**Kick-off: collaborative robot arm on a floor stand**

A purchasing group of public technical colleges and research laboratories is tendering for a robot arm that works beside students without a fence. Plan for 1,000 arms a year, each with its stand and a two-finger gripper.

**Work.** The arm carries 7 kg, gripper included, at 800 mm from shoulder to wrist. It often stands still, so it must hold that load at full stretch indefinitely. Every joint turns at 85 degrees a second or more, and the tool returns to a point within 0.15 mm. The elbow must be able to swing aside while the tool stays put. The gripper takes parts up to 60 mm wide.

**People.** The arm must notice when any moving part runs into someone, and stop. ISO 10218-1 and ISO/TS 15066 apply. After a stop or a power failure it holds its load. No cable may hang along the arm or between floor and arm.

**Place.** Indoor workshops with dust and splashes: IP54. Two people lift the arm into place, so it weighs 27 kg at most. The stand covers no more than 450 x 450 mm of floor and may be anchored. The arm's mounting centre lies 1.1 to 1.4 m above the floor. The same stand must accept a second arm later. Brackets for screen and keyboard must clamp to its back anywhere from 500 to 950 mm up.

**Interfaces.**
- Arm foot: four M8 screws on a 184 mm circle and two 6 mm pins, as on the colleges' other fixtures.
- Tool face: ISO 9409-1-50-7-M6, with power and data for the tool.
- Controller cabinet: exists already. It gives 48 V DC fused at 10 A, 24 V, and a two-channel stop circuit. The mean draw stays within 250 W.

Tenders are scored on measured values, so say early where a target is at risk.

## Design

**What full stretch asks of the shoulder**

The hardest requirement is to hold 7 kg at full stretch for as long as anyone likes. That sets rated torque, not peak. I split the 800 mm into two equal lengths of 400 mm, and put the tool face 126 mm beyond the wrist. The load then pulls 7 x 9.81 x 0.926 = 64 N m at the shoulder. My mass budget puts 16.6 kg of arm beyond the shoulder, with its centre about 0.44 m out: another 72 N m. The shoulder holds about 136 N m, so I rate it at 140.

Six joints fix the elbow once the tool's place is given, apart from a few jumps between postures. The elbow has to swing freely, so I need a seventh. Roll and bend joints alternate, with three axes meeting at the shoulder and three at the wrist.

**Sideways on the stand**

An arm standing upright on top of a column is the obvious layout, but it fills the only place there is. I bolt the foot to the side of the column's head, 1,250 mm up, and give the opposite side the same holes for the second arm. The price is that A1 now lies level and carries the same gravity torque as A2, so both get the strongest drive.

Arm and load weigh 30.9 kg, with their centre 0.74 m from the foot: 224 N m. About the edge of a 400 mm floor plate they still pull 182 N m, while the stand's 52.5 kg resist with 103. It would tip, so four M16 anchors are needed.

The column is a 150 x 120 x 5 mm box in stainless steel 304. Stress is trivial, 30.9 x 9.81 x 800 / 102,000 = 2.4 MPa, and stiffness decides. Picking up 7 kg adds 91 N m, which turns the column's top by 91,000 x 1,065 / (193,000 x 6.1e6) = 0.08 mrad and lowers the tool by about 0.11 mm. The sag is steady for a given load and posture. Cheeks of 10 mm plate take the foot screws, inside a 3 mm band. The plates are laser cut, the band is bent from strip, and all are welded to the column. An aluminium rail, 660 mm long, on the back takes the screen and keyboard brackets.

**Feeling a contact through a gear**

Reading contact from motor current needs no extra parts. But with a 160:1 gear, every 0.1 N m of uncertain drag at the motor looks like 16 N m at the joint, or 20 N at 0.8 m. A single force sensor at the wrist misses the elbow. So each joint gets its own torque sensor: a 7075 hub and rim joined by four spokes, with strain gauges on both flanks of each. The gear's flexspline stands still on the hub, and all its reaction passes through the spokes. I expect about 900 microstrain at 176 N m, to be tested. Drag in the main bearing and the output seal bypasses the flexspline and shows as error, so the seal is a low-drag type.

For the gear itself, one arc-minute of backlash is 0.27 mm at 926 mm, too much for a 0.15 mm target. That rules out ordinary planetary gears. I take strain wave gears, which have almost none and leave room for a hollow shaft. Output position is read directly: 17 bits are 0.044 mm at that radius, where 14 bits would be 0.36 mm.

**Four strengths of drive, one layout**

The circular spline turns the output, so the true ratio is 161. With 67% efficiency:

- A1, A2: 1.3 x 161 x 0.67 = 140 N m. A short-cup size 25 gear is good for 75 N m mean, so these two take a longer cup rated at 140.
- A3, A4: 0.7 x 161 x 0.67 = 75 N m, against about 59 needed at the elbow.
- A5: the same motor on a 100:1 gear gives 47 N m, against about 10.
- A6, A7: 27 N m, limited by the size 17 gear, against about 10 at A6 with the load at the tool face.

A1 runs at 98 degrees a second, which is 98 / 6 x 161 = 2,630 rpm at the motor.

A1's main bearing sees the whole overhang, about 180 N m. On its 97.5 mm mean diameter that is 2 x 180 / 0.0975 = 3.7 kN, or about 4 kN with the weight, against a static rating of 33 kN. It is a wide 85 x 110 x 13 crossed roller bearing. A2 to A5 have thinner ones, 90 x 106 x 8, which keep their drives 5 mm shorter.

Brakes close when their 24 V goes. At A1 and A2, 1.5 x 161 = 242 N m holds the 136. The cabinet's stop circuit opens the brake supply and the 48 V together, so holding doesn't depend on software.

Every drive is built around a centre tube, with a 17 mm bore in the arm and 10 mm in the wrist. The harness runs through these tubes from board to board, loose enough to twist, and is held at both ends. A1, A3 and A5 turn 170 degrees each way, so their wires get about 300 mm of free length. One M23 socket on the base takes the supply, under a moulded shroud that leads the cable into the column. An M8 socket in the tool flange feeds the gripper.

**Links that turn a corner**

Links 1 to 6 are hollow, and each turns from one axis to the next. Die casting wants cores that draw out straight, and welded tubes would need a lot of jigging. I sand cast the links in A356 with a sand core, 4 mm walls and 2 mm of stock on the drive seats. Links 1 and 3 share one pattern, and so do 2 and 4, which makes 2,000 castings a year from each. At the waists they are about 106 mm wide. Taken as closed tubes, they bend roughly 68.7 x 800³ / (3 x 72,000 x 1.7e6) = 0.1 mm under the 7 kg.

The drives' housings and shafts are turned, since nearly every fit is round. At the bends, the output screws are reached once a cover is off. At A1, A3 and A5 a key can't reach the output from inside. There the output is a short taper, 30 degrees to its axis, and six slanted M6 screws draw the link onto it from outside.

ABS covers press 1.5 mm foam down to 1 mm. A lip seal on each output and an O-ring on each housing close the drives.

**Putting it together**

Each drive is built and tried on the bench. The circular spline goes over the flexspline while that is still round. Then the wave generator goes in, then the output with its bearing, and last the centre tube and board. Finished drives are screwed into their links, and the links are added outward from the base, joining the plugs at each stage. For service the covers beside the joint come off, with four screws each, the links are parted at the joint, and its drive comes out whole.

**Against the brief**

- 7 kg at 800 mm: not shown yet. At 60 mm beyond the tool face it takes 7 x 9.81 x 0.986 + 72 = 140 N m, all of the rating, on a budgeted mass and an assumed efficiency; both must be measured before release. Missed at full stretch with a part in the supplied fingers, whose pads are centred 118 mm out: there it is about 6.6 kg, gripper included. 7 kg there asks A1 and A2 for 7 x 9.81 x 1.044 + 72 = 144 N m. The controller lets them give 176 for short moves, but whenever the arm stands still out there, with over 140 N m on their sensors, their boards close the brakes, which hold 242. The grip is 80 N through rubber pads, so heavy parts want shaped fingers. With friction 0.5 and twofold safety the flat pads hold 2 x 0.5 x 80 / 2 = 40 N, or 4 kg. No one pair suits every heavier part, so the supplied fingers are laser marked for 4 kg with flat, dry pads. That misses the 7 - 0.55 = 6.45 kg left for a part, and the buyer still has to say whether the colleges can make fingers to fit what they lift.
- Indefinite hold: up to 140 N m at the shoulder the motors hold, above it the brakes, and the temperature is to be tested.
- Speed: slowest joint 98 degrees a second by design, to be tested under load.
- Return within 0.15 mm: to be tested.
- Free elbow: met, seven axes.
- Parts 60 mm wide: met, the jaws open 70.
- Contact: to be tested to both standards for the links. Whether gauges, boards and stop reach the performance level that ISO 10218-1 asks is still to be worked out. A moving link that meets someone loads at least one joint, but a push straight at A1's axis on link 1 isn't felt. A hand pinched between the gripper's jaws loads no joint, and they close with 80 N. So the gripper is one that reports its jaws' width and when they stall, and A7's board reopens it when they meet something at any width but the one set for the part. Missed at the jaws for a hand just as thick as the part, which stays gripped: 80 N is under the 140 N that ISO/TS 15066 allows on a hand, but the pressure is to be measured. To close this miss the jaws need a sensor that tells a hand from a part, which isn't in the model yet. The self-locking gear would keep a hand clamped without power, so a knob on the end of the gripper, pushed in and turned, winds the jaws open. How fast it frees a hand is to be tested.
- Holding after a stop: met by calculation at the joints. Besides A1 and A2, the brakes hold 0.9 x 161 = 145 N m at A3 and A4 against 59, and 0.9 x 101 = 91 at A5 and 0.4 x 161 = 64 at A6 against 10. The gripper is bought with a self-locking gear, so it keeps its grip without power.
- No hanging cables: met. The wires' life in twist is to be tested, above all at A7, where 175 degrees each way fall on about 96 mm of wire.
- IP54: to be tested.
- Arm mass: 23.9 kg by budget, met if the scales agree.
- Floor area 400 x 400 mm and height 1,250 mm: met.
- Second arm: met. Its mounting holes are there, and so is the hole for its cable, opposite the first and closed by a blind grommet. Without it a college would have to cut 5 mm of stainless steel beside a working arm. Low on the back both cables share one grommet, whose 32 mm bore passes two of up to 16 mm.
- Brackets: the height is met, as the rail spans 435 to 1,095 mm. It has no undercut, so brackets must grip its parallel sides, and their hold is to be tested.
- Foot, tool face and tool supply: met, with four M8 screws and two 6 mm pins on a 184 mm circle, seven M6 holes and a pin hole on 50 mm, and 24 V and RS-485 at the M8 socket.
- 250 W mean: to be tested. One shoulder joint at rated torque and full speed draws 7.4 A of the fuse's 10 A, about 355 W, before the motor's own losses, so the controller shares power out when several joints move.

Two more weak spots remain. The bends have no stop of their own beyond the controller's limit and would end on the next casting, and A7 has no hard stop. Before release the bends need stops in their castings, and A7 one between its flange and the wrist housing. The thin main bearings still need their moment rating confirmed.

**The gripper isn't ready for students**

It goes to them only once its jaws can tell a hand from a part, and its reopening, its pressure on a hand and its release by hand have been tested.

design.py (build123d, millimetres) builds the pieces and their assembly, and ends with product, the parts list, where each made piece names the folder of its shop programs. Its other words: bodies: what moves as one, the first standing still; joins: how the copies of a body hold; joints: a tree, each at 0 in the pose drawn; stops: copies that meet at the end of a range; couples: gears, screws, belts and cables; order: each copy with the way it comes from, and how far; show: about six seconds of the product at work; stands: false if it is held, hung or bolted down; mounted: what a wall, door or bench holds; carries: the load of its use; yearly: how many are made in a year; spec: the ratings, loads, sizes and flows of such a product; drives: what moves each axis; tools: tool points with their payload; harnesses: wires and cables with their ends, holds and runs, cut to length. Part 1 of 3:

FILE: design.py
"""Seven-axis torque-sensing arm, 7 kg at 800 mm, bolted sideways to the head of a column."""

import functools
import math
from types import SimpleNamespace

from build123d import *


# ------------------------------------------------------------------ axes
AXIS_HEIGHT = 1250  # A1 above the floor
BASE_TURN = 22  # the connector box points down and back
BASE_LENGTH, OUTPUT_LENGTH, DRIVE_LENGTH, WRIST_LENGTH, TOOL_FACE = 150, 190, 210, 81, 126
# angle as drawn, limit each way, degrees a second, rated and peak N m, gear ratio, stator diameter
# Rated is at most the motor's rated torque x (ratio + 1) x 0.67; the peak is the controller's limit.
# The controller also limits the travel. Beyond it A1, A3 and A5 meet their stop screws at 173 degrees, the bends the next casting; A7 has no stop
AXES = {
    "A1": (-36, 170, 98, 140, 176, 160, 85),
    "A2": (-88, 120, 98, 140, 176, 160, 85),
    "A3": (-83, 170, 100, 75, 110, 160, 70),
    "A4": (77, 120, 130, 75, 110, 160, 70),
    "A5": (106, 170, 140, 47, 110, 100, 70),
    "A6": (-13, 120, 180, 27, 40, 160, 50),
    "A7": (55, 175, 180, 27, 40, 160, 50),
}

# ------------------------------------------------------------------ links
LINK_R, COLLAR_R, BALL_R, NOSE_R = 67.5, 51, 65, 50
WALL, COVER_WALL, STOCK, PRINT = 4, 2.5, 2, 25  # walls, machining stock and core prints
SEAM, PLAY, SLIP, FIT, TIGHT = 0.6, 0.5, 0.05, 0.02, 0.006  # gap between links; running gap, a drive's clearance in its link, pilot clearance and a bearing's press, each a side
SNUG = 0.004  # clearance a side where a bearing or a member of the gear slips onto its pilot (the pilots between them are TIGHT), and the light press on the centre tube
NIP = 0.04  # each ring of a main bearing is measured, and its shim chosen so that it stands so far proud; the screws draw the clamp rings down on it
BEND_FACE, COLLAR_FACE, NOSE_FACE = 18, 54, 96  # where the drives of the bends, of A6 and of A7 seat
# A link's skin flows from its bend (axis y) to its roll joint (axis z) along these ribs:
# y and z on the inside of the bend, y and z on its outside, half the width, fullness in per cent.
DRIVE_RIBS = ((-20, LINK_R, -20, -LINK_R, LINK_R, 0), (-18, LINK_R, 2, -LINK_R, LINK_R, 0), (-16, LINK_R, 35, -LINK_R, LINK_R, 0),
              (-15, 68, 75, -59, 66, 0), (-14, 69, 107, -18, 62, 3), (-14, 71, 97, 30, 57, 4), (-15, 74, 73, 64, 54, 5),
              (-24, 83, 72, 92, 53, 4), (-48, 110, 71, 120, 56, 0), (-63, 150, 69, 155, 64, 0),
              (-LINK_R, 185, LINK_R, 185, LINK_R, 0), (-LINK_R, 212, LINK_R, 212, LINK_R, 0))
OUTPUT_RIBS = ((16, LINK_R, 16, -LINK_R, LINK_R, 0), (19, LINK_R, 36, -LINK_R, LINK_R, 0), (21, LINK_R, 62, -LINK_R, LINK_R, 0),
               (22, 69, 92, -42, 67, 5), (20, 72, 99, 10, 59, 10), (12, 77, 94, 60, 52, 12), (-14, 96, 84, 100, 53, 8),
               (-44, 128, 73, 130, 62, 2), (-LINK_R, 156, LINK_R, 156, LINK_R, 0),
               (-LINK_R, 175, LINK_R, 175, LINK_R, 0), (-LINK_R, 192, LINK_R, 192, LINK_R, 0))
FOREARM_RIBS = ((52, COLLAR_R, 52, -COLLAR_R, COLLAR_R, 0), (55, COLLAR_R, 66, -COLLAR_R, COLLAR_R, 0), (57, COLLAR_R, 86, -COLLAR_R, COLLAR_R, 0),
                (58, 53, 99, -30, COLLAR_R, 14), (58, 55, 98, 15, 49, 24), (54, 61, 92, 55, 45, 18), (28, 80, 80, 92, 48, 8),
                (-25, 102, 70, 124, 60, 2), (-LINK_R, 134, LINK_R, 150, LINK_R, 0),
                (-LINK_R, 168, LINK_R, 172, LINK_R, 0), (-LINK_R, 192, LINK_R, 192, LINK_R, 0))


def seat(y, z, tilt):
    """The plane on which a cover lies; its y points along the link."""
    return Plane((0, y, z), x_dir=(-1, 0, 0), z_dir=(0, math.cos(math.radians(tilt)), -math.sin(math.radians(tilt)))).location


def mouth(origin, x_dir, z_dir):
    """Where a drive sits in a link; its z points to the drive's output."""
    return Plane(origin, x_dir=x_dir, z_dir=z_dir).location


# window: the two circles (y, radius) that span the opening under the cover; screws: x to each side, and y; the joint cap's fit one way round only
DRIVE_LINK = SimpleNamespace(ribs=DRIVE_RIBS, seat=seat(58, 0, 14), window=((-6, 48), (7, 48)), screws=((42, -37), (38, 43)),
                             bend=mouth((0, -BEND_FACE, 0), (0, 0, 1), (0, -1, 0)), roll=mouth((0, 0, DRIVE_LENGTH), (0, 1, 0), (0, 0, 1)))
OUTPUT_LINK = SimpleNamespace(ribs=OUTPUT_RIBS, seat=seat(69, 0, 7), window=((-1, 48), (62, 29)), screws=((39, -38), (38, 62)),
                              bend=mouth((0, BEND_FACE, 0), (0, 0, -1), (0, 1, 0)), roll=mouth((0, 0, OUTPUT_LENGTH), (0, -1, 0), (0, 0, -1)))
FOREARM = SimpleNamespace(ribs=FOREARM_RIBS, seat=seat(78, 0, 0), window=((68, 17), (72, 17)), screws=((30, -31), (35, 66)),
                          bend=mouth((0, COLLAR_FACE, 0), (0, 0, -1), (0, 1, 0)), roll=OUTPUT_LINK.roll)
WRIST = SimpleNamespace(seat=seat(32, -19, 30), window=((-1, 40), (1, 40)), screws=((33, -32), (33, 32)),
                        bend=mouth((0, -COLLAR_FACE, 0), (1, 0, 0), (0, -1, 0)), roll=mouth((0, 0, NOSE_FACE), (1, 0, 0), (0, 0, 1)))
RIM, LAND, WELL_FLOOR, WELL_R = 5, 0.8, 2.5, 3.3  # the casting's rim under a cover; the cover's edge and its screw wells
GASKET, GASKET_FREE = 1, 1.5  # the foam under a cover, as fitted and as cut
GATE_RELIEF, GATE_RELIEF_R, GASKET_WEB = 0.7, 12, 3.2  # the foam gives way to the vestige of its cover's gate: depth and radius of the bay, and the width left behind it
WEB, WRIST_WEB, WEB_HOLE, LEDGE_R = 5, 4, 28, 42  # what the output flanges bear on

# ------------------------------------------------------------------ drive units
# Arm (A1 to A5) and wrist (A6, A7). z = 0 is the face that seats in the link, +z the output. Bolt circles are (count, radius, first angle)
DRIVE_SIZES = dict(
    prefix=("", "Wrist "), gear=("25", "17"), wrist=(False, True), roll=(False, False), last=(False, False), longer=(0, 0), taller=(0, 0),
    rim_r=(62.5, 46), spigot_r=(54, 39), race_out=(53, 38), race_in=(45, 30), neck_r=(47.5, 32.5), seal_r=(50.5, 35.5), chamber_r=(44, 31),
    top=(30, 20), dish=(20, 14), dish_r=(31, 30.5), seal_top=(16.5, 15), race_top=(12, 11), race_foot=(4, 3), recess_r=(32, 22.5),
    main_bearing=(("CRBS 908 V, 90 x 106 x 8", 135), ("CRBS 608 V, 60 x 76 x 8", 90)),
    spline_r=(42.5, 30), spline_top=(1, 0.5), spline_foot=(-7, -5.5), cup_r=(31, 21.5), cup_boss=(2.5, 1.8), plate=(5.5, 4), shaft_seal=((16, 4), (10.5, 3)),
    sensor_top=(-19, -13), sensor_foot=(-27, -19), sensor_step=(1.5, 1), hub_r=(25, 17), hub_bore=(15, 9.5), diaphragm_r=(23, 15.5),
    spoke=(14, 9), waist=(11, 7), waist_end=(37.5, 26), diamond=(4.5, 3), diamond_r=(33, 23), gauge_r=(29.5, 19.75),
    sensor_board_r=(38, 26), tab=(12, 11.5),
    shaft_r=(12.5, 7.5), shrink=(0.022, 0.017), shaft_bore=(10.75, 6.4), drift_r=(11.5, 6.8), shaft_end=(-45, -31), collar_r=(21, 14),
    front=(8, 5.2), front_bearing=((18.5, 7), (12, 5)), rear_bearing=((21, 7), (13.5, 4)),
    motor_flange=(-33, -24), stator_top=(-31.5, -22), stator_foot=(-53.5, -36), winding=(4.5, 3), motor_back=(-59.5, -41),
    rotor_bore=(18, 11.5), tail_r=(15, 10), tail_end=(-74, -52.5), tube_bearing_r=(13.5, 9), tube_r=(10, 6), tube_bore=(8.5, 5),
    brake_r=(26, 18), brake_foot=(-71, -49.5), brake_case_r=(35, 29), brake_rating=((4, 0.9), (3, 0.4)), lead_r=(30.5, 21), lead_hole=(7, 5.5),
    motor_track=((18, 22), (13.5, 17)), board=(-78, -55.5), board_r=(40, 30), tie=((25, -20), (20.5, -25)), bus=(29.5, 22), pegs=((0, 7.7, 3), (4.2, 7.5, 1.7)),
    mount=((12, 58.5, 15), (8, 42.5, 22.5)), mount_screw=((4, 25), (3, 20)),
    keep=((2, 58.5, 90), (2, 42.5, 90)), keep_screw=((3, 8), (3, 8)),
    spline=((12, 37.5, 15), (8, 27, 22.5)), spline_screw=((4, 25), (3, 18)),
    cup=((8, 20.5, 22.5), (6, 13.7, 30)), cup_screw=((4, 16), (3, 12)),
    stack=((12, 49.5, 15), (8, 34.5, 22.5)), stack_screw=((4, 20), (3, 16)),
    wave=((3, 17.5, 0), (3, 11.3, 0)), wave_screw=((3, 8), (2, 6)),
    brake=((3, 30.5, 30), (3, 21.5, 30)), brake_screw=((3, 16), (2.5, 12)),
    post=((3, 30.5, 0), (3, 26, 0)), post_screw=((3, 5), (2.5, 5)),
    output=((12, 37.5, 0), (8, 35.5, 22.5)), output_screw=((4, 12), (3, 8)),
    dowel=((3, 8), (2, 6)), output_dowel=((1, 50.5, 0), (1, 35.5, 0)), mount_dowel=((1, 58.5, 0), (1, 42.5, 0)),
)
LARGE, SMALL = (SimpleNamespace(own={}, **{name: sizes[k] for name, sizes in DRIVE_SIZES.items()}) for k in (0, 1))


def variant(s, prefix, own, **sizes):
    """A drive that differs from another in those sizes, and so has those pieces of its own."""
    return SimpleNamespace(**vars(s) | sizes | dict(own=s.own | dict.fromkeys(own, prefix)))


# The output of a roll joint is a short taper with a face, as on a spindle nose
ROLL = variant(LARGE, "Roll ", ["Output flange", "Stop screw"], roll=True, top=33, output_dowel=(1, 45, 15))
# A1 and A2 take the high-torque gear set, whose cup is longer: all that lies behind it moves back by as much
SHOULDER = variant(LARGE, "Shoulder ", ["Bearing housing", "Input shaft", "Centre tube", "Brake body", "Brake disc"], gear="25 long", longer=14, spline_foot=-9, brake_rating=(5, 1.5))
# A1 bears the whole arm's overhang. Its bearing is wider: all in front of it moves up by as much, and its seat lies as much deeper in the base
TALLER = 5
FIRST = variant(SHOULDER, "Base ", ["Bearing housing", "Output flange", "Centre tube", "Main bearing", "Outer shim", "Inner shim", "Drive screw", "Spline screw", "Stop screw"],
                roll=True, taller=TALLER, race_out=55, race_in=42.5, main_bearing=("85 x 110 x 13, C 16 kN, C0 33 kN", 330), output_dowel=ROLL.output_dowel,
                mount_screw=(4, 30), spline_screw=(4, 30), **{name: getattr(ROLL, name) + TALLER for name in ("race_top", "seal_top", "dish", "top")})
# A7's board ends the bus and feeds the tool.
LAST = variant(SMALL, "Flange ", ["Drive board"], last=True)
STATOR_BORE = {85: 27.5, 70: 23.5, 50: 15.5}  # radii; the air gap is PLAY
# White screws, square to the taper, draw each roll joint's link onto taper and face: half angle, count, screw, its grip and counterbore
TAPER, LINK_SCREWS, LINK_SCREW, LINK_GRIP, LINK_BORE = 30, 6, (6, 16), 7, 11
STOP, STOP_SCREW, STOP_SPACER = (1, 58.5, 15), (4, 8), 4  # a screw's head in the link meets that of one drive screw, which stands on a spacer
SENSOR_AT, MOTOR_AT, BRAKE_AT = 145, 180, 215  # where the three leads run back to the board
HEADS_AT, NONIUS = (0, 135), 6  # the read heads of the output's and of the motor's encoder; the width of the output ring's two tracks
RING_PRESS = 0.008  # the output encoder ring's bore is N6, so much under size a side: tight on its ground seat at either limit
BRAKE_SINK = 1.5  # the brake screws' heads are sunk so far, and their threads fill the motor housing's floor
CLAMP_RING, SHIM, THIN_BEARING, MOTOR_WALL, FLAT, SENSOR_RIM, EAR = 3, 0.2, 4, 3, 0.4, 2.5, 2.2
CORD, GROOVE_TOP, GROOVE, GROOVE_DEPTH = 2, -2.5, 2.65, 1.5  # the O-ring on the spigot
CLIP, CLIP_GROOVE, CLIP_DEPTH = 0.8, 0.9, 0.5  # the retaining ring behind the motor's fixed bearing
DIAPHRAGM, DIAPHRAGM_FREE = 0.5, 0.6  # as clamped and as cut
BOARD, SENSOR_BOARD, HUB_PAD = 1.6, 0.8, 0.5
WRIST_MOTOR_PINS, NANO_FIT_PEGS = -19, 7.18  # the wrist motor's socket, and from its pins to its pegs
BUS = ("+48V", "+48V", "+24V", "STOP", "DP", "WRIST", "GND", "GND", "PE", "DN")  # by pin, as are the next
WRIST_BUS, TOOL_NETS = ("+48V", "+24V", "STOP", "DP", "GND", "GND", "PE", "DN"), ("TOOL", "RS_B", "GND", "RS_A")
SENSOR_NETS = ("+3V3", "GND", "S_SCK", "S_MOSI", "BRIDGE_A", "BRIDGE_B")
TIE_SCREW_AT, TIE_FACE, TIE_SHEET, TIE_WIDTH, TIE_HEIGHT, TIE_AT, TIE_SLEEVE = 22, 4, 1.2, 7, 13, 8.5, 0.5  # the bracket that holds the harness on each bend's output
# The saddle that holds a roll joint's harness under the next cover: from its screw to its bridge, height, foot; its radius from the bend's axis, arm and forearm
SADDLE_BRIDGE, SADDLE_HEIGHT, SADDLE_FOOT, SADDLE_R, SADDLE_PAD = 7.5, 4.5, 1.5, (56, 44), 18

# ------------------------------------------------------------------ base, tool and column
FOOT_R, FOOT, FOOT_HOLE, FLOOR_R, FLOOR = 105, 12, 68, 80, 3
FLARE = ((FOOT_R - 0.5, FOOT), (85, 45), (74, 95), (LINK_R, BASE_LENGTH + STOCK))
FOOT_SCREWS, FOOT_SEAT, FOOT_PINS, FLOOR_SCREWS = (4, 92, 45), 14, (2, 92, 90), (4, 74, 45)
BOX_END, BOX_HALF, BOX_TOP, BOX_EDGE, DRAFT = 130, 43, 145, 7, 1.2
SHROUD_CURVE = ((-BOX_END - PLAY, BOX_TOP), (-250, BOX_TOP), (-288, 105), (-292, 0))
PLATE, PLATE_SCREWS, SOCKET_Z, SHROUD_SCREWS = 10, ((27, 36), (27, 96)), 66, (20, 115)
BASE_MOUTH = mouth((0, 0, BASE_LENGTH - TALLER), (-1, 0, 0), (0, 0, 1))
BOX_FACE = Plane((-BOX_END, 0, 0), x_dir=(0, -1, 0), z_dir=(-1, 0, 0)).location
# The tool face is ISO 9409-1-50-7-M6.
REGISTER_R, REGISTER, TOOL_BORE_R, TOOL_HOLES, TOOL_PLATE = 31.5, 6, 15.75, (8, 25, 0), 10
GRIPPER, GRIPPER_FOOT, STROKE, PINION_R, JAW, FINGER, FINGER_FOOT = (112, 24, 66), 8, 35, 3, (20, 18, 6), 66, 7
PAD, PAD_LENGTH, FINGER_ROOT, FINGER_SCREW_AT, PLUG_ROOM = 2, 40, 7, 13, (40, 16, 46)  # the fingers' rubber pads; the room for the gripper's lead and plug
TOOL_THREAD, TOOL_COLLAR = 12, 3  # the tool socket screws in from behind, so that the centring bore stays free
GRIP_TURN = math.degrees(STROKE / PINION_R)
COLUMN_THICK, COLUMN_FRONT, COLUMN_BACK, COLUMN_WALL, COLUMN_CORNER = 120, -20, -170, 5, 10
HEAD_R, HEAD_DROP, BAND, CHEEK = 112, 170, 3, 10
HEAD_TURNS = ((COLUMN_BACK + 40, -110, 40), (0, 0, HEAD_R), (COLUMN_FRONT + 30, -158, -30))  # y, z and radius of the band's three bends
STAND, STAND_THICK, STAND_EDGE, ANCHORS = 400, 15, 0.5, 340  # the column's foot
CABLE_IN, CABLE_OUT, CABLE_HOLE = 258, 90, 40  # the supply cable's way through the column
RAIL_TOP, RAIL_LENGTH, RAIL_WEB, RAIL_EDGE, RAIL_SCREWS = AXIS_HEIGHT - 155, 660, 7, 0.4, (60, 340, 620)
RAIL_SECTION = ((-30, 0), (-30, -16), (-20, -26), (-8, -26), (-8, -RAIL_WEB), (8, -RAIL_WEB), (8, -26), (20, -26), (30, -16), (30, 0))

# ------------------------------------------------------------------ screws: pitch, clearance hole, head, key
# Cap screws are of class 12.9, the others 10.9. All take a threadlocker (under ABS, a dry patch), and the machined faces that shut a link
# (output shoulders, base floor, connector plate, tool face) take flange sealant; neither is drawn or listed as a join
THREADS = {2: (0.4, 2.4, 3.8, 1.5), 2.5: (0.45, 2.9, 4.5, 2), 3: (0.5, 3.4, 5.5, 2.5), 4: (0.7, 4.5, 7, 3), 5: (0.8, 5.5, 8.5, 4), 6: (1, 6.6, 10, 5), 8: (1.25, 9, 13, 6)}
FLIP = Rot(180, 0, 0)


# ================================================================== features
def half(*points):
    """Half the section of a turned shape, from corners (radius, z) or (radius, z, chamfer)."""
    corners = []
    for before, corner, after in zip(points[-1:] + points[:-1], points, points[1:] + points[:1]):
        here = Vector(corner[0], 0, corner[1])
        corners += [here + (Vector(p[0], 0, p[1]) - here).normalized() * corner[2] for p in (before, after)] if corner[2:] else [here]
    return Face(Wire.make_polygon(corners))


def band(inner, outer, foot, top):
    """Half the section of a plain ring."""
    return half((inner, foot), (outer, foot), (outer, top), (inner, top))


def circle(pattern, z, at=Location(), under=False):
    """The places of a bolt circle on the face at z, each with its z out of the work."""
    count, radius, first = pattern
    return [at * Rot(0, 0, first + 360 * k / count) * Pos(radius, 0, z) * (FLIP if under else Location()) for k in range(count)]


def taper_r(s, z):
    """The radius of a roll joint's taper at that height."""
    return s.spigot_r - (z - sleeve_depth(s)) * math.tan(math.radians(TAPER))


def on_taper(s, out=0, at=Location()):
    """The places of the link screws, that far out from the taper, each with its z square to it."""
    z = (sleeve_depth(s) + s.top) / 2
    return [place * Rot(0, 90 - TAPER, 90) * Pos(0, 0, out) for place in circle((LINK_SCREWS, taper_r(s, z), 0), z, at)]


def pairs(spots, z, at=Location()):
    """Places that stand at the same distance to each side."""
    return [at * Pos(side * x, y, z) for x, y in spots for side in (1, -1)]


def cut(places, section):
    """Takes a turned shape out of the part being built, at each place."""
    tool = Solid.revolve(section, 360, Axis.Z)
    add([tool.moved(place) for place in places], mode=Mode.SUBTRACT)


def drill(places, d, depth, blind=False, above=0):
    cut(places, half((0, above), (d / 2, above), (d / 2, -depth), (0, -depth - 0.3 * d * blind)))


def clear(places, size, depth):
    drill(places, THREADS[size][1], depth)


def tap(places, size, engaged):
    """Blind threads: the tap goes two pitches past the screw, and the drill two more."""
    pitch = THREADS[size][0]
    core, depth = (size - pitch) / 2, engaged + 2 * pitch
    cut(places, half((0, 0), (size / 2, 0), (size / 2, -depth), (core, -depth), (core, -depth - 2 * pitch), (0, -depth - 2 * pitch - 0.6 * core)))


# ================================================================== drive units: made pieces
def bearing_housing(s):
    """Its inner rib clamps the diaphragm's edge, and bears the circular spline until that is screwed up to the output."""
    foot, spigot, screw_tips = s.sensor_top - s.sensor_step - s.longer, s.spigot_r - SLIP, s.motor_flange + s.stack_screw[1] - s.longer
    top, shoulder, rib, lid, rest = s.race_top - NIP, s.race_foot - SHIM, s.chamber_r - SENSOR_RIM, s.sensor_top + DIAPHRAGM - s.longer, s.spline_foot - PLAY
    ledge = max(screw_tips + 6, rest + 1)
    with BuildPart() as part:
        revolve(half((s.chamber_r, foot, 0.4), (spigot, foot, 0.8), (spigot, GROOVE_TOP - GROOVE), (s.spigot_r - GROOVE_DEPTH, GROOVE_TOP - GROOVE),
                     (s.spigot_r - GROOVE_DEPTH, GROOVE_TOP), (spigot, GROOVE_TOP), (spigot, 0), (s.rim_r, 0, 0.3), (s.rim_r, top, 0.3),
                     (s.race_out + SNUG, top, 0.5), (s.race_out + SNUG, shoulder), (s.seal_r - PLAY, shoulder), (s.seal_r - PLAY, ledge), (s.chamber_r, ledge, 0.5),
                     (s.chamber_r, rest), (rib, rest), (rib, lid, 0.3), (s.chamber_r, lid)), Axis.Z)
        clear(circle(s.mount, s.race_top), s.mount_screw[0], s.race_top)
        tap(circle(s.keep, s.race_top), s.keep_screw[0], s.keep_screw[1] - CLAMP_RING)
        tap(circle(s.stack, foot, Rot(0, 0, SENSOR_AT), under=True), s.stack_screw[0], screw_tips - foot)
        drill(circle(s.mount_dowel, s.race_top), s.dowel[0], s.race_top)
    return part.part


def outer_clamp_ring(s):
    step, lip = s.race_top + CLAMP_RING, s.seal_top - 1
    with BuildPart() as part:
        revolve(half((s.seal_r, s.race_top, 0.3), (s.rim_r, s.race_top, 0.3), (s.rim_r, step, 0.5), (s.spigot_r, step), (s.spigot_r, s.seal_top, 0.3),
                     (s.neck_r + 1, s.seal_top), (s.neck_r + 1, lip), (s.seal_r, lip)), Axis.Z)
        clear(circle(s.mount, step), s.mount_screw[0], CLAMP_RING)
        clear(circle(s.keep, step), s.keep_screw[0], CLAMP_RING)
    return part.part


def inner_clamp_ring(s):
    """Clamps the main bearing's inner race, and centres the circular spline on the output flange."""
    bore, pilot = s.recess_r - 2, s.recess_r + TIGHT
    with BuildPart() as part:
        revolve(half((bore, s.spline_top), (s.spline_r, s.spline_top), (s.spline_r, -1, 0.4), (s.neck_r, -1, 0.3), (s.neck_r, s.race_foot, 0.3),
                     (pilot, s.race_foot), (pilot, s.race_foot + 1.5, 0.4), (bore, s.race_foot + 1.5)), Axis.Z)
        clear(circle(s.spline, s.race_foot), s.spline_screw[0], s.race_foot - s.spline_top)
    return part.part


def output_flange(s):
    """The motor's front bearing floats in its pocket. The spline screws go in from the top, after the gear has been meshed."""
    pocket, floor, foot, under = s.front_bearing[0] + SNUG, s.front + s.front_bearing[1] + PLAY, s.race_foot + NIP, s.seal_top + PLAY
    shoulder, spigot, tube = s.race_top + SHIM, s.spigot_r - SLIP, s.tube_r + TIGHT + FIT
    nose = [(s.spigot_r, under, 0.3), (s.spigot_r, sleeve_depth(s)), (taper_r(s, s.top), s.top, 0.4)] if s.roll else [(spigot, under, 0.3), (spigot, s.top, 0.6)]
    with BuildPart() as part:
        revolve(half((s.recess_r, foot, 0.4), (s.race_in + TIGHT, foot, 0.5), (s.race_in + TIGHT, shoulder), (s.neck_r, shoulder, 0.4), (s.neck_r, under), *nose,
                     (s.dish_r, s.top, 0.5), (s.dish_r, s.dish, 0.5), (s.tube_r + 1.6, s.dish), (s.tube_r + 1.6, s.dish - 1),
                     (tube, s.dish - 1, 0.3), (tube, floor), (pocket, floor), (pocket, s.front, 0.5), (s.recess_r, s.front)), Axis.Z)
        clear(circle(s.spline, s.dish), s.spline_screw[0], s.dish - s.race_foot)
        if not s.wrist:
            drill(circle(s.spline, s.top), 2 * s.spline_screw[0], s.top - s.dish)
        if s.roll:
            tap(on_taper(s), LINK_SCREW[0], LINK_SCREW[1] - LINK_GRIP)
            drill(circle(s.output_dowel, s.top), s.dowel[0], s.dowel[1] / 2 + 1, blind=True)
        else:
            tap([Pos(TIE_SCREW_AT, 0, s.dish)], 3, 6 - TIE_SHEET)
            drill(circle(s.output_dowel, s.top), s.dowel[0], s.top - under)
            if s.wrist:
                drill(circle(s.output, s.top), s.output_screw[0], s.top - under)
            else:
                tap(circle(s.output, s.top), s.output_screw[0], s.output_screw[1] - WEB)
    return part.part


def sensor_windows(s):
    """What is milled away round the four spokes, and the opening in each. The gauges lie inboard of it, where the flanks' strain is highest and even."""
    with BuildSketch() as windows:
        Circle(s.chamber_r - SENSOR_RIM)
        Circle(s.hub_r, mode=Mode.SUBTRACT)
        with PolarLocations(s.waist_end, 4):
            Rectangle(s.waist_end, s.waist, align=(Align.MAX, Align.CENTER), mode=Mode.SUBTRACT)
            Rectangle(s.chamber_r, s.spoke, align=(Align.MIN, Align.CENTER), mode=Mode.SUBTRACT)
        offset(amount=-1.6)
        offset(amount=1.6)
        with PolarLocations(s.diamond_r, 4):
            RectangleRounded(s.diamond, s.diamond, 0.3 * s.diamond, rotation=45)
    return windows.sketch


def torque_sensor(s):
    """Hub and rim on four spokes: the flexspline's reaction goes through them."""
    pilot, rim = s.chamber_r + TIGHT, s.spigot_r - PLAY
    upper, lower, pad = s.sensor_top - s.sensor_step, s.sensor_foot + s.sensor_step, s.sensor_foot - HUB_PAD
    windows = sensor_windows(s)
    with BuildPart() as part:
        revolve(half((s.hub_bore, pad), (s.hub_r - 1, pad), (s.hub_r - 1, s.sensor_foot), (pilot, s.sensor_foot, 0.3), (pilot, lower), (rim, lower, 0.3), (rim, upper, 0.3),
                     (pilot, upper), (pilot, s.sensor_top, 0.3), (s.hub_bore, s.sensor_top, 0.4)), Axis.Z)
        extrude(windows, pad, dir=(0, 0, 1), mode=Mode.SUBTRACT)
        drill(circle(s.cup, s.sensor_top), s.cup_screw[0], s.sensor_top - pad)
        clear(circle(s.stack, upper), s.stack_screw[0], upper - lower)
    return part.part


def diaphragm(s):
    """Shuts the sensor's windows, so that the gear's grease stays off gauges, motor and brake; it is too soft to take any torque."""
    with BuildPart() as part:
        revolve(band(s.diaphragm_r + 0.05, s.chamber_r - 0.2, 0, DIAPHRAGM_FREE), Axis.Z)
    return part.part


def plate_foot(s):
    return s.sensor_top + SHIM + s.cup_boss


def flexspline_plate(s):
    (seal, width), foot = s.shaft_seal, plate_foot(s)
    top = foot + s.plate
    with BuildPart() as part:
        revolve(half((s.shaft_r + PLAY, s.sensor_top - 2.5), (s.hub_bore + TIGHT, s.sensor_top - 2.5, 0.4), (s.hub_bore + TIGHT, foot), (s.hub_r, foot, 0.5), (s.hub_r, top, 0.3),
                     (seal, top, 0.3), (seal, top - width), (s.shaft_r + PLAY, top - width)), Axis.Z)
        clear(circle(s.cup, top), s.cup_screw[0], s.plate)
    return part.part


def collar_top(s):
    return s.spline_top + s.wave_screw[0]


def input_shaft(s):
    seat_r, end, top = s.shaft_r + TIGHT, s.shaft_end - s.longer, s.front + s.front_bearing[1]
    with BuildPart() as part:
        revolve(half((s.shaft_bore, end), (seat_r, end, 0.4), (seat_r, s.spline_top), (s.collar_r, s.spline_top, 0.3), (s.collar_r, collar_top(s), 0.3),
                     (s.shaft_r + 1.2, collar_top(s), 0.5), (s.shaft_r + 1.2, s.front), (seat_r, s.front), (seat_r, top, 0.4), (s.shaft_bore, top)), Axis.Z)
        clear(circle(s.wave, collar_top(s)), s.wave_screw[0], s.wave_screw[0])
    return part.part


def motor_floor(s):
    return s.stator_foot - 1


def rear_seat(s):
    """Foot and top of the motor's fixed bearing, which takes the wave generator's thrust both ways."""
    return s.motor_back - 1, s.motor_back - 1 + s.rear_bearing[1]


def motor_shaft(s):
    """Carries the rotor, the brake's disc and the motor's encoder ring; the centre tube's bearing sits in its tail. Its bore lets a drift reach the input shaft."""
    shoulder, tail, bore = s.stator_foot + s.winding - 1, s.tail_r + TIGHT, s.shaft_r + TIGHT - s.shrink
    (back, front), groove = rear_seat(s), s.tail_r - CLIP_DEPTH
    with BuildPart() as part:
        revolve(half((s.tube_bearing_r - TIGHT, s.tail_end, 0.3), (tail, s.tail_end, 0.3), (tail, back - CLIP_GROOVE), (groove, back - CLIP_GROOVE), (groove, back), (tail, back),
                     (tail, front), (s.tail_r + 1, front), (s.tail_r + 1, shoulder - 2),
                     (s.rotor_bore + 1.5, shoulder - 2), (s.rotor_bore + 1.5, shoulder), (s.rotor_bore - FIT, shoulder), (s.rotor_bore - FIT, s.stator_top, 0.5),
                     (bore, s.stator_top, 0.5), (bore, s.shaft_end), (s.drift_r, s.shaft_end), (s.drift_r, s.tail_end + THIN_BEARING + PLAY),
                     (s.tube_bearing_r - 1, s.tail_end + THIN_BEARING + PLAY), (s.tube_bearing_r - 1, s.tail_end + THIN_BEARING), (s.tube_bearing_r - TIGHT, s.tail_end + THIN_BEARING)), Axis.Z)
        with BuildSketch(Plane.XY.offset(s.tail_end)), PolarLocations(s.tail_r - FLAT + 1, 2):  # two flats drive the brake's disc
            Rectangle(2, s.tail_r)
        extrude(amount=back - CLIP_GROOVE - s.tail_end, mode=Mode.SUBTRACT)
    return part.part


def lead_notch(radius, width, angle):
    """A notch from that radius out through the rim."""
    with BuildSketch() as notch:
        with PolarLocations(radius + 20, 1, angle):
            RectangleRounded(40, width, 2.7)
    return notch.sketch


def sensor_notches(s):
    """The way of the sensor board's tab, and of its plug: outline and floor."""
    return [(lead_notch(s.chamber_r - 5, s.tab + 1.5, SENSOR_AT), s.stator_top + PLAY), (lead_notch(s.stack[1] - 3.5, s.tab + 1.5, SENSOR_AT), s.motor_flange)]


def bearing_boss(s):
    """Radius and top of what stands round the fixed bearing, inside the end turns."""
    return s.rear_bearing[0] + 2, rear_seat(s)[1] + 1


def motor_housing(s, stator):
    bore, top, rim, ledge = stator / 2, s.sensor_foot + s.sensor_step, s.spigot_r - PLAY, s.stator_foot + s.winding
    floor, notches, (back, front), (boss, lip), seat_r = motor_floor(s), sensor_notches(s), rear_seat(s), bearing_boss(s), s.rear_bearing[0] + SNUG
    with BuildPart() as part:
        revolve(half((seat_r, back, 0.3), (s.brake_r - FIT, back, 0.3), (s.brake_r - FIT, s.motor_back), (bore + MOTOR_WALL, s.motor_back, 1),
                     (bore + MOTOR_WALL, s.motor_flange), (rim, s.motor_flange, 0.4), (rim, top, 0.3), (s.chamber_r, top, 0.3), (s.chamber_r, s.stator_top + PLAY),
                     (bore, s.stator_top + PLAY, 0.5), (bore, ledge), (bore - 0.8, ledge), (bore - 0.8, floor), *[(boss, floor), (boss, lip)] * (lip > floor),
                     (s.rear_bearing[0] - 1, lip), (s.rear_bearing[0] - 1, front), (seat_r, front)), Axis.Z)
        for notch, depth in notches:
            extrude(notch, depth, mode=Mode.SUBTRACT)
        clear(circle(s.stack, top, Rot(0, 0, SENSOR_AT)), s.stack_screw[0], top - s.motor_flange)
        drill(circle(s.brake, floor), s.brake_screw[0], floor - s.motor_back)
        drill(circle((1, s.lead_r, MOTOR_AT), floor), s.lead_hole, floor - s.motor_back)
    return part.part


def brake_notches(s):
    return [lead_notch(s.brake_r - 2, s.lead_hole + 1, angle) for angle in (MOTOR_AT, BRAKE_AT)]


def brake_housing(s):
    """Clamps the brake's ears to the motor, keeps its dust from the encoders and carries the board. Drawn back, it pulls off the encoder rings."""
    foot, top, notches = s.brake_foot - 1, s.motor_back - EAR, brake_notches(s)
    with BuildPart() as part:
        revolve(half((s.tail_r + 2, foot), (s.brake_case_r, foot, 0.4), (s.brake_case_r, top, 0.3), (s.brake_r, top, 0.3),
                     (s.brake_r, s.brake_foot), (s.tail_r + 2, s.brake_foot)), Axis.Z)
        for notch in notches:
            extrude(notch, foot, mode=Mode.SUBTRACT)
        clear(circle(s.brake, top), s.brake_screw[0], top - foot)
        drill(circle(s.brake, foot, under=True), THREADS[s.brake_screw[0]][2] + PLAY, BRAKE_SINK)
        drill(circle(s.post, top), s.post_screw[0], top - foot)
    return part.part


def centre_tube(s):
    """Shields the harness from the motor shaft and takes the output's angle back to its encoder. It is ground to k5 for its bearing and the encoder's ring."""
    foot = s.board + 1.5 - s.longer
    with BuildPart() as part:
        revolve(half((s.tube_bore, foot, 0.3), (s.tube_r + SNUG, foot, 0.3), (s.tube_r + SNUG, s.dish - 1), (s.tube_r + 1.5, s.dish - 1),
                     (s.tube_r + 1.5, s.dish), (s.tube_bore, s.dish, 0.6)), Axis.Z)
    return part.part


def board_tie(s):
    """Where the harness is tied to the board, outside the encoder rings; its x points away from the axis."""
    return Rot(0, 0, s.tie[1]) * Pos(s.tie[0], 0, 0)


def tie_holes(s):
    return [tuple((board_tie(s) * Pos(0, side * 3.5)).position)[:2] for side in (1, -1)]


def read_heads(s):
    """Radius and angle of the output's and of the motor's read head, each over the middle of its ring."""
    return list(zip((s.tube_r + NONIUS / 2, sum(s.motor_track) / 2), HEADS_AT))


def drive_board(s):
    x, pitch, peg = s.pegs
    with BuildPart() as part:
        with BuildSketch():
            Circle(s.board_r)
            Circle(s.tube_bore + 0.2, mode=Mode.SUBTRACT)
            with PolarLocations(s.post[1], s.post[0]):
                Circle(s.post_screw[0] / 2 + 0.1, mode=Mode.SUBTRACT)
            with Locations(*tie_holes(s)):
                Circle(1.5, mode=Mode.SUBTRACT)
            with Locations((x, s.bus), *[(x, -s.bus)] * (not s.last)), GridLocations(0, pitch, 1, 2):  # for the bus sockets' pegs
                Circle(peg / 2, mode=Mode.SUBTRACT)
            if s.wrist:
                with Locations((WRIST_MOTOR_PINS - NANO_FIT_PEGS, 0)), GridLocations(0, 5, 1, 2):
                    Circle(peg / 2, mode=Mode.SUBTRACT)
        extrude(amount=BOARD)
    return part.part


def sensor_board(s):
    with BuildPart() as part:
        with BuildSketch() as outline:
            Circle(s.sensor_board_r)
            Rectangle(s.spigot_r - 1, s.tab, align=(Align.MIN, Align.CENTER))
            fillet(outline.vertices().filter_by(lambda v: v.X > 0), 1)
            Circle(s.hub_bore + PLAY, mode=Mode.SUBTRACT)
        extrude(amount=SENSOR_BOARD)
    return part.part


def make_tie_bracket():
    with BuildPart() as part:
        with BuildSketch(Plane.XZ) as side:
            Polygon((TIE_FACE, 0), (TIE_SCREW_AT + 5, 0), (TIE_SCREW_AT + 5, TIE_SHEET), (TIE_FACE + TIE_SHEET, TIE_SHEET),
                    (TIE_FACE + TIE_SHEET, TIE_HEIGHT), (TIE_FACE, TIE_HEIGHT), align=None)
            fillet(side.vertices().sort_by_distance((TIE_FACE + TIE_SHEET, TIE_SHEET, 0))[0], TIE_SHEET)
            fillet(side.vertices().sort_by_distance((TIE_FACE, 0, 0))[0], 2 * TIE_SHEET)
        extrude(amount=TIE_WIDTH / 2, both=True)
        with Locations(*[(TIE_FACE, way * TIE_WIDTH / 2, TIE_AT) for way in (1, -1)]):
            Cylinder(1.6, 4 * TIE_SHEET, rotation=(0, 90, 0), mode=Mode.SUBTRACT)
        clear([Pos(TIE_SCREW_AT, 0, TIE_SHEET)], 3, TIE_SHEET)
    return part.part


def make_bearing_housing(): return bearing_housing(LARGE)
def make_outer_clamp_ring(): return outer_clamp_ring(LARGE)
def make_inner_clamp_ring(): return inner_clamp_ring(LARGE)
def make_output_flange(): return output_flange(LARGE)
def make_torque_sensor(): return torque_sensor(LARGE)
def make_diaphragm(): return diaphragm(LARGE)
def make_flexspline_plate(): return flexspline_plate(LARGE)
def make_input_shaft(): return input_shaft(LARGE)
def make_motor_shaft(): return motor_shaft(LARGE)
def make_motor_housing_85(): return motor_housing(LARGE, 85)
def make_motor_housing_70(): return motor_housing(LARGE, 70)
def make_brake_housing(): return brake_housing(LARGE)
def make_centre_tube(): return centre_tube(LARGE)
def make_drive_board(): return drive_board(LARGE)
def make_sensor_board(): return sensor_board(LARGE)
def make_roll_output_flange(): return output_flange(ROLL)
def make_shoulder_bearing_housing(): return bearing_housing(SHOULDER)
def make_shoulder_input_shaft(): return input_shaft(SHOULDER)
def make_shoulder_centre_tube(): return centre_tube(SHOULDER)
def make_base_bearing_housing(): return bearing_housing(FIRST)
def make_base_output_flange(): return output_flange(FIRST)
def make_base_centre_tube(): return centre_tube(FIRST)
def make_wrist_bearing_housing(): return bearing_housing(SMALL)
def make_wrist_outer_clamp_ring(): return outer_clamp_ring(SMALL)
def make_wrist_inner_clamp_ring(): return inner_clamp_ring(SMALL)
def make_wrist_output_flange(): return output_flange(SMALL)
def make_wrist_torque_sensor(): return torque_sensor(SMALL)
def make_wrist_diaphragm(): return diaphragm(SMALL)
def make_wrist_flexspline_plate(): return flexspline_plate(SMALL)
def make_wrist_input_shaft(): return input_shaft(SMALL)
def make_wrist_motor_shaft(): return motor_shaft(SMALL)
def make_motor_housing_50(): return motor_housing(SMALL, 50)
def make_wrist_brake_housing(): return brake_housing(SMALL)
def make_wrist_centre_tube(): return centre_tube(SMALL)
def make_wrist_drive_board(): return drive_board(SMALL)
def make_wrist_sensor_board(): return sensor_board(SMALL)
def make_flange_drive_board(): return drive_board(LAST)


# ================================================================== drive units: bought pieces
def plain_ring(inner, outer, foot, top):
    with BuildPart() as part:
        revolve(band(inner, outer, foot, top), Axis.Z)
    return part.part


def race(seat_r, track_r, width):
    """One ring of a bearing, standing on z = 0; its rollers or balls stay undrawn"""
    with BuildPart() as part:
        revolve(half((track_r, 0), (seat_r, 0, 0.3), (seat_r, width, 0.3), (track_r, width)), Axis.Z)
    return part.part


def races(bore_r, outer_r, width):
    """Inner and outer ring."""
    track = bore_r + (outer_r - bore_r) * 0.32
    return race(bore_r, track, width), race(outer_r, track + 0.05, width)


def main_bearing(s):
    pitch, width = (s.race_in + s.race_out) / 2, s.race_top - s.race_foot
    return race(s.race_in, pitch - 0.05, width), race(s.race_out, pitch, width)


def front_bearing(s): return races(s.shaft_r, *s.front_bearing)
def rear_bearing(s): return races(s.tail_r, *s.rear_bearing)
def tube_bearing(s): return races(s.tube_r, s.tube_bearing_r, THIN_BEARING)
def outer_shim(s): return plain_ring(s.seal_r, s.race_out - SLIP, s.race_foot - SHIM, s.race_foot)
def inner_shim(s): return plain_ring(s.race_in + SLIP, s.neck_r - 0.3, s.race_top, s.race_top + SHIM)


def retaining_ring(s):
    with BuildPart() as part:
        revolve(band(s.tail_r - CLIP_DEPTH, s.tail_r + 1, -CLIP, 0), Axis.Z, 350)
    return part.part


def tie_saddle():
    """Its origin is under its screw; the tie passes under the bridge."""
    with BuildPart() as part:
        with BuildSketch(Plane.XZ):
            Polygon((-4, 0), (SADDLE_BRIDGE + 3.5, 0), (SADDLE_BRIDGE + 3.5, SADDLE_HEIGHT), (SADDLE_BRIDGE - 3.5, SADDLE_HEIGHT),
                    (SADDLE_BRIDGE - 3.5, SADDLE_FOOT), (-4, SADDLE_FOOT), align=None)
            with Locations((SADDLE_BRIDGE, 0)):
                Rectangle(4, 2 * SADDLE_HEIGHT - 3, mode=Mode.SUBTRACT)
        extrude(amount=3.5, both=True)
        clear([Pos(0, 0, SADDLE_FOOT)], 3, SADDLE_FOOT)
    return part.part


def bracket_sleeve():
    with BuildPart() as part:
        with BuildSketch(Plane((TIE_FACE + TIE_SHEET / 2, 0, TIE_AT))):
            RectangleRounded(TIE_SHEET + 2 * TIE_SLEEVE, TIE_WIDTH + 2 * TIE_SLEEVE, TIE_SLEEVE)
            Rectangle(TIE_SHEET, TIE_WIDTH, mode=Mode.SUBTRACT)
        extrude(amount=5.5, both=True)
    return part.part


def lip_seal(shaft, bore, foot, top):
    with BuildPart() as part:
        revolve(half((bore - 1, foot), (bore, foot), (bore, top, 0.3), (shaft + 1, top), (shaft - 0.1, foot + 0.9), (shaft + 0.6, foot + 0.3),
                     (shaft + 1.4, top - 0.9), (bore - 1, top - 0.9)), Axis.Z)
    return part.part


def output_seal(s): return lip_seal(s.neck_r, s.seal_r, s.race_top + PLAY, s.seal_top - 1)
def shaft_seal(s): return lip_seal(s.shaft_r, s.shaft_seal[0], 0, s.shaft_seal[1])
def friction_shim(s): return bolted_ring(band(s.hub_bore + 0.1, s.diaphragm_r - PLAY, s.sensor_top, s.sensor_top + SHIM), s.cup, s.cup_screw[0])


def o_ring(s):
    with BuildPart() as part:
        Torus(s.spigot_r - GROOVE_DEPTH + CORD / 2, CORD / 2)
    return part.part


def bolted_ring(section, pattern, size):
    with BuildPart() as part:
        revolve(section, Axis.Z)
        clear(circle(pattern, 10), size, 50)
    return part.part


def circular_spline(s):
    rim = s.spline_r - SNUG
    with BuildPart() as part:
        revolve(half((s.cup_r + 0.6, s.spline_foot), (rim, s.spline_foot, 0.3), (rim, s.spline_top, 0.4), (s.cup_r + 0.6, s.spline_top)), Axis.Z)
        drill(circle(s.spline, s.spline_top), s.spline_screw[0], s.spline_top - s.spline_foot)
    return part.part


def flexspline(s):
    """A step in its boss clamps the diaphragm's inner edge."""
    top, boss, foot, lid = s.spline_top - PLAY, plate_foot(s) - s.longer, s.sensor_top + SHIM - s.longer, s.sensor_top + DIAPHRAGM - s.longer
    bore = s.hub_bore + TIGHT + SNUG
    return bolted_ring(half((bore, foot), (s.diaphragm_r, foot), (s.diaphragm_r, lid), (s.hub_r - PLAY, lid), (s.hub_r, boss - 1), (s.cup_r, boss - 1, 1), (s.cup_r, s.spline_foot),
                            (s.cup_r + 0.5, s.spline_foot), (s.cup_r + 0.5, top), (s.cup_r - 0.5, top), (s.cup_r - 0.5, boss - 0.5, 0.7), (s.hub_r, boss - 0.5),
                            (s.hub_r - PLAY, boss), (bore, boss, 0.3)), s.cup, s.cup_screw[0])


def wave_generator(s):
    foot, rim, bore = s.spline_foot + 1, s.cup_r - 0.55, s.shaft_r + TIGHT + SNUG
    with BuildPart() as part:
        revolve(half((bore, foot), (rim, foot, 0.3), (rim, s.spline_top - 0.7, 0.3), (s.collar_r + 1, s.spline_top - 0.7),
                     (s.collar_r + 1, s.spline_top), (bore, s.spline_top, 0.3)), Axis.Z)
        drill(circle(s.wave, s.spline_top), s.wave_screw[0], s.spline_top - foot)
    return part.part


def stator(s, d):
    """The laminated core with the end turns of its twelve coils."""
    bore, outer = STATOR_BORE[d], d / 2
    with BuildPart() as part:
        revolve(half((bore, s.stator_foot + s.winding), (outer - FIT, s.stator_foot + s.winding, 0.3), (outer - FIT, s.stator_top - s.winding), (bore, s.stator_top - s.winding)), Axis.Z)
        with BuildSketch(Plane.XY.offset(s.stator_foot)):
            with PolarLocations((bore + outer) / 2 - 0.7, 12):
                RectangleRounded(outer - bore - 2.2, bore / 2, 1.5)
        extrude(amount=s.stator_top - s.stator_foot)
    return part.part


def rotor(s, d):
    """A steel ring with ten magnets."""
    outer, foot, top = STATOR_BORE[d] - PLAY, s.stator_foot + s.winding - 1, s.stator_top - s.winding + 1
    with BuildPart() as part:
        revolve(half((s.rotor_bore, foot, 0.3), (outer, foot), (outer, top), (s.rotor_bore, top)), Axis.Z)
        with BuildSketch(Plane.XY.offset(foot)):
            with PolarLocations(outer, 10):
                Rectangle(3, 1)
        extrude(amount=top - foot, mode=Mode.SUBTRACT)
    return part.part


def brake_body(s):
    """Cover plate, armature and coil body round the gap of the friction disc. The plate holds the motor's fixed bearing in; its three ears take the torque."""
    top, foot, bore, rim = s.motor_back - 1, s.brake_foot + 0.2, s.tail_r + 2.5, s.brake_r - FIT
    with BuildPart() as part:
        revolve(half((bore, foot), (rim, foot, 0.4), (rim, top), (bore, top), (bore, top - 1.2), (rim - 2, top - 1.2), (rim - 2, top - 2.8), (bore, top - 2.8)), Axis.Z)
        with BuildSketch(Plane.XY.offset(s.motor_back - EAR)), PolarLocations(s.brake[1] - 1.5, s.brake[0], s.brake[2]):
            RectangleRounded(10, 8, 2)
        extrude(amount=EAR)
        cut([Location()], band(0, s.brake_r, top, s.motor_back))
        clear(circle(s.brake, s.motor_back), s.brake_screw[0], EAR)
    return part.part


def hub_foot(s):
    return s.motor_back - 6


def brake_disc(s):
    """Its hub slides on the shaft's flats, between the retaining ring and the encoder ring."""
    top, foot, hub, rim = s.motor_back - 1 - CLIP_GROOVE, hub_foot(s), s.tail_r + 2, s.brake_r - 2.5
    with BuildPart() as part:
        revolve(half((s.tail_r + FIT, foot), (hub, foot), (hub, top - 1.8), (rim, top - 1.8), (rim, top - 0.4), (hub, top - 0.4), (hub, top), (s.tail_r + FIT, top)), Axis.Z)
        with BuildSketch(Plane.XY.offset(foot)), PolarLocations(s.tail_r - FLAT + FIT + PLAY, 2):
            Rectangle(2 * PLAY, 7.5)
        extrude(amount=top - foot)
    return part.part


def motor_ring(s):
    """One track on a steel carrier, slid on flush with the shaft's end and bonded, so that it doesn't squeeze the tube's bearing in the thin tail.
    The retaining compound is of medium strength; it goes into the ring's bore, and so stays off the brake's hub."""
    (inner, outer), face, back, hub, bore = s.motor_track, s.board + 1.5, s.brake_foot - 1.5, s.tail_r + 1.5, s.tail_r + TIGHT + FIT
    with BuildPart() as part:
        revolve(half((bore, s.tail_end), (inner, s.tail_end), (inner, face), (outer, face), (outer, back), (hub, back), (hub, hub_foot(s) - 0.1), (bore, hub_foot(s) - 0.1, 0.3)), Axis.Z)
    return part.part


def output_ring(s):
    """Two tracks on a steel carrier, pressed on up to the tube's bearing."""
    bore, face, rim = s.tube_r - RING_PRESS, s.board + 1.5, s.tube_r + NONIUS
    with BuildPart() as part:
        revolve(half((bore, face), (rim, face), (rim, s.tail_end - 0.4), (s.tube_r + 0.8, s.tail_end - 0.4), (s.tube_r + 0.8, s.tail_end), (bore, s.tail_end)), Axis.Z)
    return part.part


def block(length, width, height):
    with BuildPart() as part:
        Box(length, width, height, align=(Align.CENTER, Align.CENTER, Align.MIN))
    return part.part


def standoff(s):
    size, length = s.post_screw[0], s.brake_foot - 1 - s.board
    with BuildPart() as part:
        with BuildSketch():
            RegularPolygon(size - 0.25, 6, major_radius=False)
        extrude(amount=length)
        revolve(band(0, size / 2, -5, 0), Axis.Z)
        drill([Pos(0, 0, length)], size, length - 1)
    return part.part


def screw(standard, size, length):
    """ISO 4762 cap, ISO 7380 button or ISO 10642 countersunk screw."""
    r, (_, _, head, key) = size / 2, THREADS[size]
    crown, key = {"ISO4762": ([(r, 0), (head / 2, 0), (head / 2, size, size / 10), (0, size)], key),
                  "ISO7380": ([(r, 0), (0.95 * size, 0), (0.95 * size, 0.1 * size), (0.75 * size, 0.35 * size), (0.42 * size, 0.55 * size), (0, 0.55 * size)], 0.65 * size),
                  "ISO10642": ([(r, -0.62 * size), (1.12 * size, 0), (0, 0)], 0.65 * size)}[standard]
    with BuildPart() as part:
        revolve(half((0, -length), (r, -length, size / 10), *crown), Axis.Z)
        with BuildSketch(Plane.XY.offset(crown[-1][1])):
            RegularPolygon(key / 2, 6, major_radius=False)
        extrude(amount=-0.4 * size, mode=Mode.SUBTRACT)
    return part.part


def dowel(d, length):
    with BuildPart() as part:
        revolve(half((0, 0), (d / 2, 0, 0.3), (d / 2, length, 0.3), (0, length)), Axis.Z)
    return part.part


# ================================================================== links
def rib(y_in, z_in, y_out, z_out, width, full, count=20):
    """Points round one rib: an ellipse, filled out at its outer shoulders."""
    points = []
    for k in range(count):
        c, s = math.cos(math.tau * k / count), math.sin(math.tau * k / count)
        swell = 1 + full / 100 * (2 * c * s) ** 2 * (1 - c) / 2
        across = (1 - c * swell) / 2
        points.append(Vector(width * s * swell, y_in + (y_out - y_in) * across, z_in + (z_out - z_in) * across))
    return points

def faired(ribs):
    """Twice as many ribs, on the fair curves that the given ones steer."""
    out = [ribs[0]]
    for a, b, c in zip(ribs, ribs[1:], ribs[2:] + [None]):
        out += [[(p + q) / 2 for p, q in zip(a, b)], [(p + q * 6 + r) / 8 for p, q, r in zip(a, b, c)] if c else b]
    return out


@functools.cache
def skin(rows, wall=0):
    """A link's outer body; with a wall, the room inside it, which runs just past both mouths."""
    ribs = faired(faired([rib(*row) for row in rows]))
    arcs = []
    for k, points in enumerate(ribs):
        along = [b - a for a, b in zip(ribs[max(k - 1, 0)], ribs[min(k + 1, len(ribs) - 1)])]
        around = [b - a for a, b in zip(points[-1:] + points[:-1], points[1:] + points[:1])]
        past = {0: -0.1, len(ribs) - 1: 0.1}.get(k, 0) * bool(wall)
        side = [p + u.cross(v).normalized() * wall + u.normalized() * past for p, u, v in zip(points, along, around)][:len(points) // 2 + 1]
        ends = [Vector(1.02 * side[1].X, 0, 0), Vector(-1.02 * side[-2].X, 0, 0)]
        arcs.append(Edge.make_spline(side, ends, parameters=list(range(len(side))), scale=False))
    right = Shell.make_loft([Wire([arc]) for arc in arcs]).face()
    mouths = [Face(Wire([arc, arc.mirror(Plane.YZ)])) for arc in (arcs[0], arcs[-1])]
    return Solid(Shell([right, right.mirror(Plane.YZ), *mouths]))


def window(link):
    """The opening under a link's cover."""
    (near, near_r), (far, far_r) = link.window
    lean = math.asin((near_r - far_r) / (far - near))
    c, s = math.cos(lean), math.sin(lean)
    with BuildSketch() as opening:
        with BuildLine():
            ThreePointArc((-near_r * c, near + near_r * s), (0, near - near_r), (near_r * c, near + near_r * s))
            ThreePointArc((far_r * c, far + far_r * s), (0, far + far_r), (-far_r * c, far + far_r * s))
            for side in (c, -c):
                Line((near_r * side, near + near_r * s), (far_r * side, far + far_r * s))
        make_face()
    return opening.sketch.face()


def above(link, z):
    """All that lies higher than z over a link's cover seat."""
    return Solid.make_box(200, 260, 80, Plane((-100, -100, z))).moved(link.seat)


def shaft_of(link, foot, top):
    """The window, drawn up from foot to top."""
    return Solid.extrude(window(link), (0, 0, top - foot)).moved(link.seat * Pos(0, 0, foot))


def drive_ring(s, outer):
    """The cast ring, with its stock, that a drive is screwed to."""
    bore, depth = s.spigot_r - STOCK, s.mount_screw[1] - s.race_top + 3
    return half((bore, PRINT + 5), (bore, 3 - depth), (bore + 3, -depth), (outer - 2.5, -depth - 1), (outer - 1, 1 - depth), (outer - 1, PRINT + 5))


def output_ring_cast(s, outer, hole, web):
    """The cast sleeve, pilot and web, with their stock, that take an output flange."""
    sleeve, step = s.rim_r + PLAY - STOCK, sleeve_depth(s) - STOCK
    return half((sleeve, -PRINT - 5), (outer - 1, -PRINT - 5), (outer - 1, s.top + web - 1), (outer - 3, s.top + web + 1), (hole, s.top + web),
                (hole, s.top - STOCK + PLAY), (s.spigot_r - STOCK, s.top - STOCK - PLAY, 1), (s.spigot_r - STOCK, step), (sleeve, step - PLAY, 1))


def taper_ring_cast():
    """The cast sleeve, taper and ledge, with their stock, that take a roll joint's flange; the ring rises over the link screws' counterbores."""
    s, outer = ROLL, LINK_R + 3
    sleeve, step, ledge = s.rim_r + PLAY - STOCK, sleeve_depth(s) - STOCK, s.top - STOCK
    return half((sleeve, -PRINT - 5), (outer, -PRINT - 5), (outer, s.top + 17), (s.spigot_r - 1, s.top + 6), (LEDGE_R, s.top + 4),
                (LEDGE_R, ledge + PLAY), (taper_r(s, s.top) - 1, ledge), (s.spigot_r - 1, step), (sleeve, step - PLAY, 1))


def sleeve_depth(s):
    """Room for the drive screws' heads; in a roll joint the stop screws lie over them."""
    return s.race_top + CLAMP_RING + s.mount_screw[0] + (STOP_SPACER + PLAY if s.roll else 1)


def room(link, inside, bend_ring, roll_ring):
    """What the sand core leaves empty in a link."""
    rim = above(link, -RIM) - shaft_of(link, -RIM - 1, 90)
    with BuildPart() as part:
        add(inside)
        add(rim, mode=Mode.SUBTRACT)
        if link is FOREARM:
            add(Solid.make_cylinder(WEB_HOLE + 1, 20).moved(link.bend * Pos(0, 0, 12)))
        cut([link.bend], bend_ring)
        cut([link.roll], roll_ring)
    return part.part


def machine_drive_seat(s, at, outer):
    """Face, H7 bore, threads and dowel hole for a drive; A1's face is sunk."""
    recess = [(s.rim_r + PLAY, s.taller, 0.5), (s.rim_r + PLAY, 0)] * (s.taller > 0)
    cut([at], half((0, s.taller + 5), (outer + 1, s.taller + 5), (outer + 1, s.taller), *recess, (s.spigot_r, 0, 0.8), (s.spigot_r, -20), (0, -20)))
    tap(circle(s.mount, 0, at), s.mount_screw[0], s.mount_screw[1] - s.race_top - CLAMP_RING + s.roll)  # the stop screw reaches 1 deeper
    drill(circle(s.mount_dowel, 0, at), s.dowel[0], s.dowel[1] / 2 + 2, blind=True)


def machine_output_seat(s, at, outer):
    """Face, sleeve, H7 pilot or taper, and shoulder for an output flange."""
    sleeve, step = s.rim_r + PLAY, sleeve_depth(s)
    pilot = [(s.spigot_r, step), (taper_r(s, s.top), s.top)] if s.roll else [(s.spigot_r, step, 0.5), (s.spigot_r, s.top)]
    cut([at], half((0, -5), (outer + 1, -5), (outer + 1, SEAM), (sleeve, SEAM, 0.8), (sleeve, step), *pilot, (0, s.top)))
    drill(circle(s.output_dowel, s.top, at, under=True), s.dowel[0], WEB + 3)


def machine_roll_output(at):
    machine_output_seat(ROLL, at, LINK_R)
    seats, hole = on_taper(ROLL, LINK_GRIP, at), THREADS[LINK_SCREW[0]][1] / 2
    cut(seats, half((0, 25), (LINK_BORE / 2, 25), (LINK_BORE / 2, 0), (hole, 0), (hole, -LINK_GRIP - 1), (0, -LINK_GRIP - 1)))
    tap(circle(STOP, sleeve_depth(ROLL), at, under=True), *STOP_SCREW)


def saddle_seat(link):
    """On the web of a link's bend, on the side of its roll joint; x points to the bend's axis."""
    r, z = (SADDLE_R[1], SMALL.top + WRIST_WEB) if link is FOREARM else (SADDLE_R[0], LARGE.top + WEB)
    return link.bend * Pos(-r, 0, z)


def machine_cover_seat(link):
    add(above(link, 0), mode=Mode.SUBTRACT)
    drill(pairs(link.screws, 0, link.seat), 3, RIM + 2)


@functools.cache
def drive_link_room():
    return room(DRIVE_LINK, skin(DRIVE_RIBS, WALL), drive_ring(LARGE, LINK_R), drive_ring(LARGE, LINK_R))


@functools.cache
def output_link_room():
    return room(OUTPUT_LINK, skin(OUTPUT_RIBS, WALL), output_ring_cast(LARGE, LINK_R, WEB_HOLE, WEB + 1.5), taper_ring_cast())


@functools.cache
def forearm_room():
    return room(FOREARM, skin(FOREARM_RIBS, WALL), output_ring_cast(SMALL, COLLAR_R, WEB_HOLE, 40), taper_ring_cast())


def make_drive_link():
    """Links 2 and 4: a bend drive in the barrel, a roll drive in the far end."""
    hollow = drive_link_room()
    with BuildPart() as part:
        add(skin(DRIVE_RIBS))
        add(hollow, mode=Mode.SUBTRACT)
        machine_drive_seat(LARGE, DRIVE_LINK.bend, LINK_R)
        machine_drive_seat(ROLL, DRIVE_LINK.roll, LINK_R)
        machine_cover_seat(DRIVE_LINK)
    return part.part
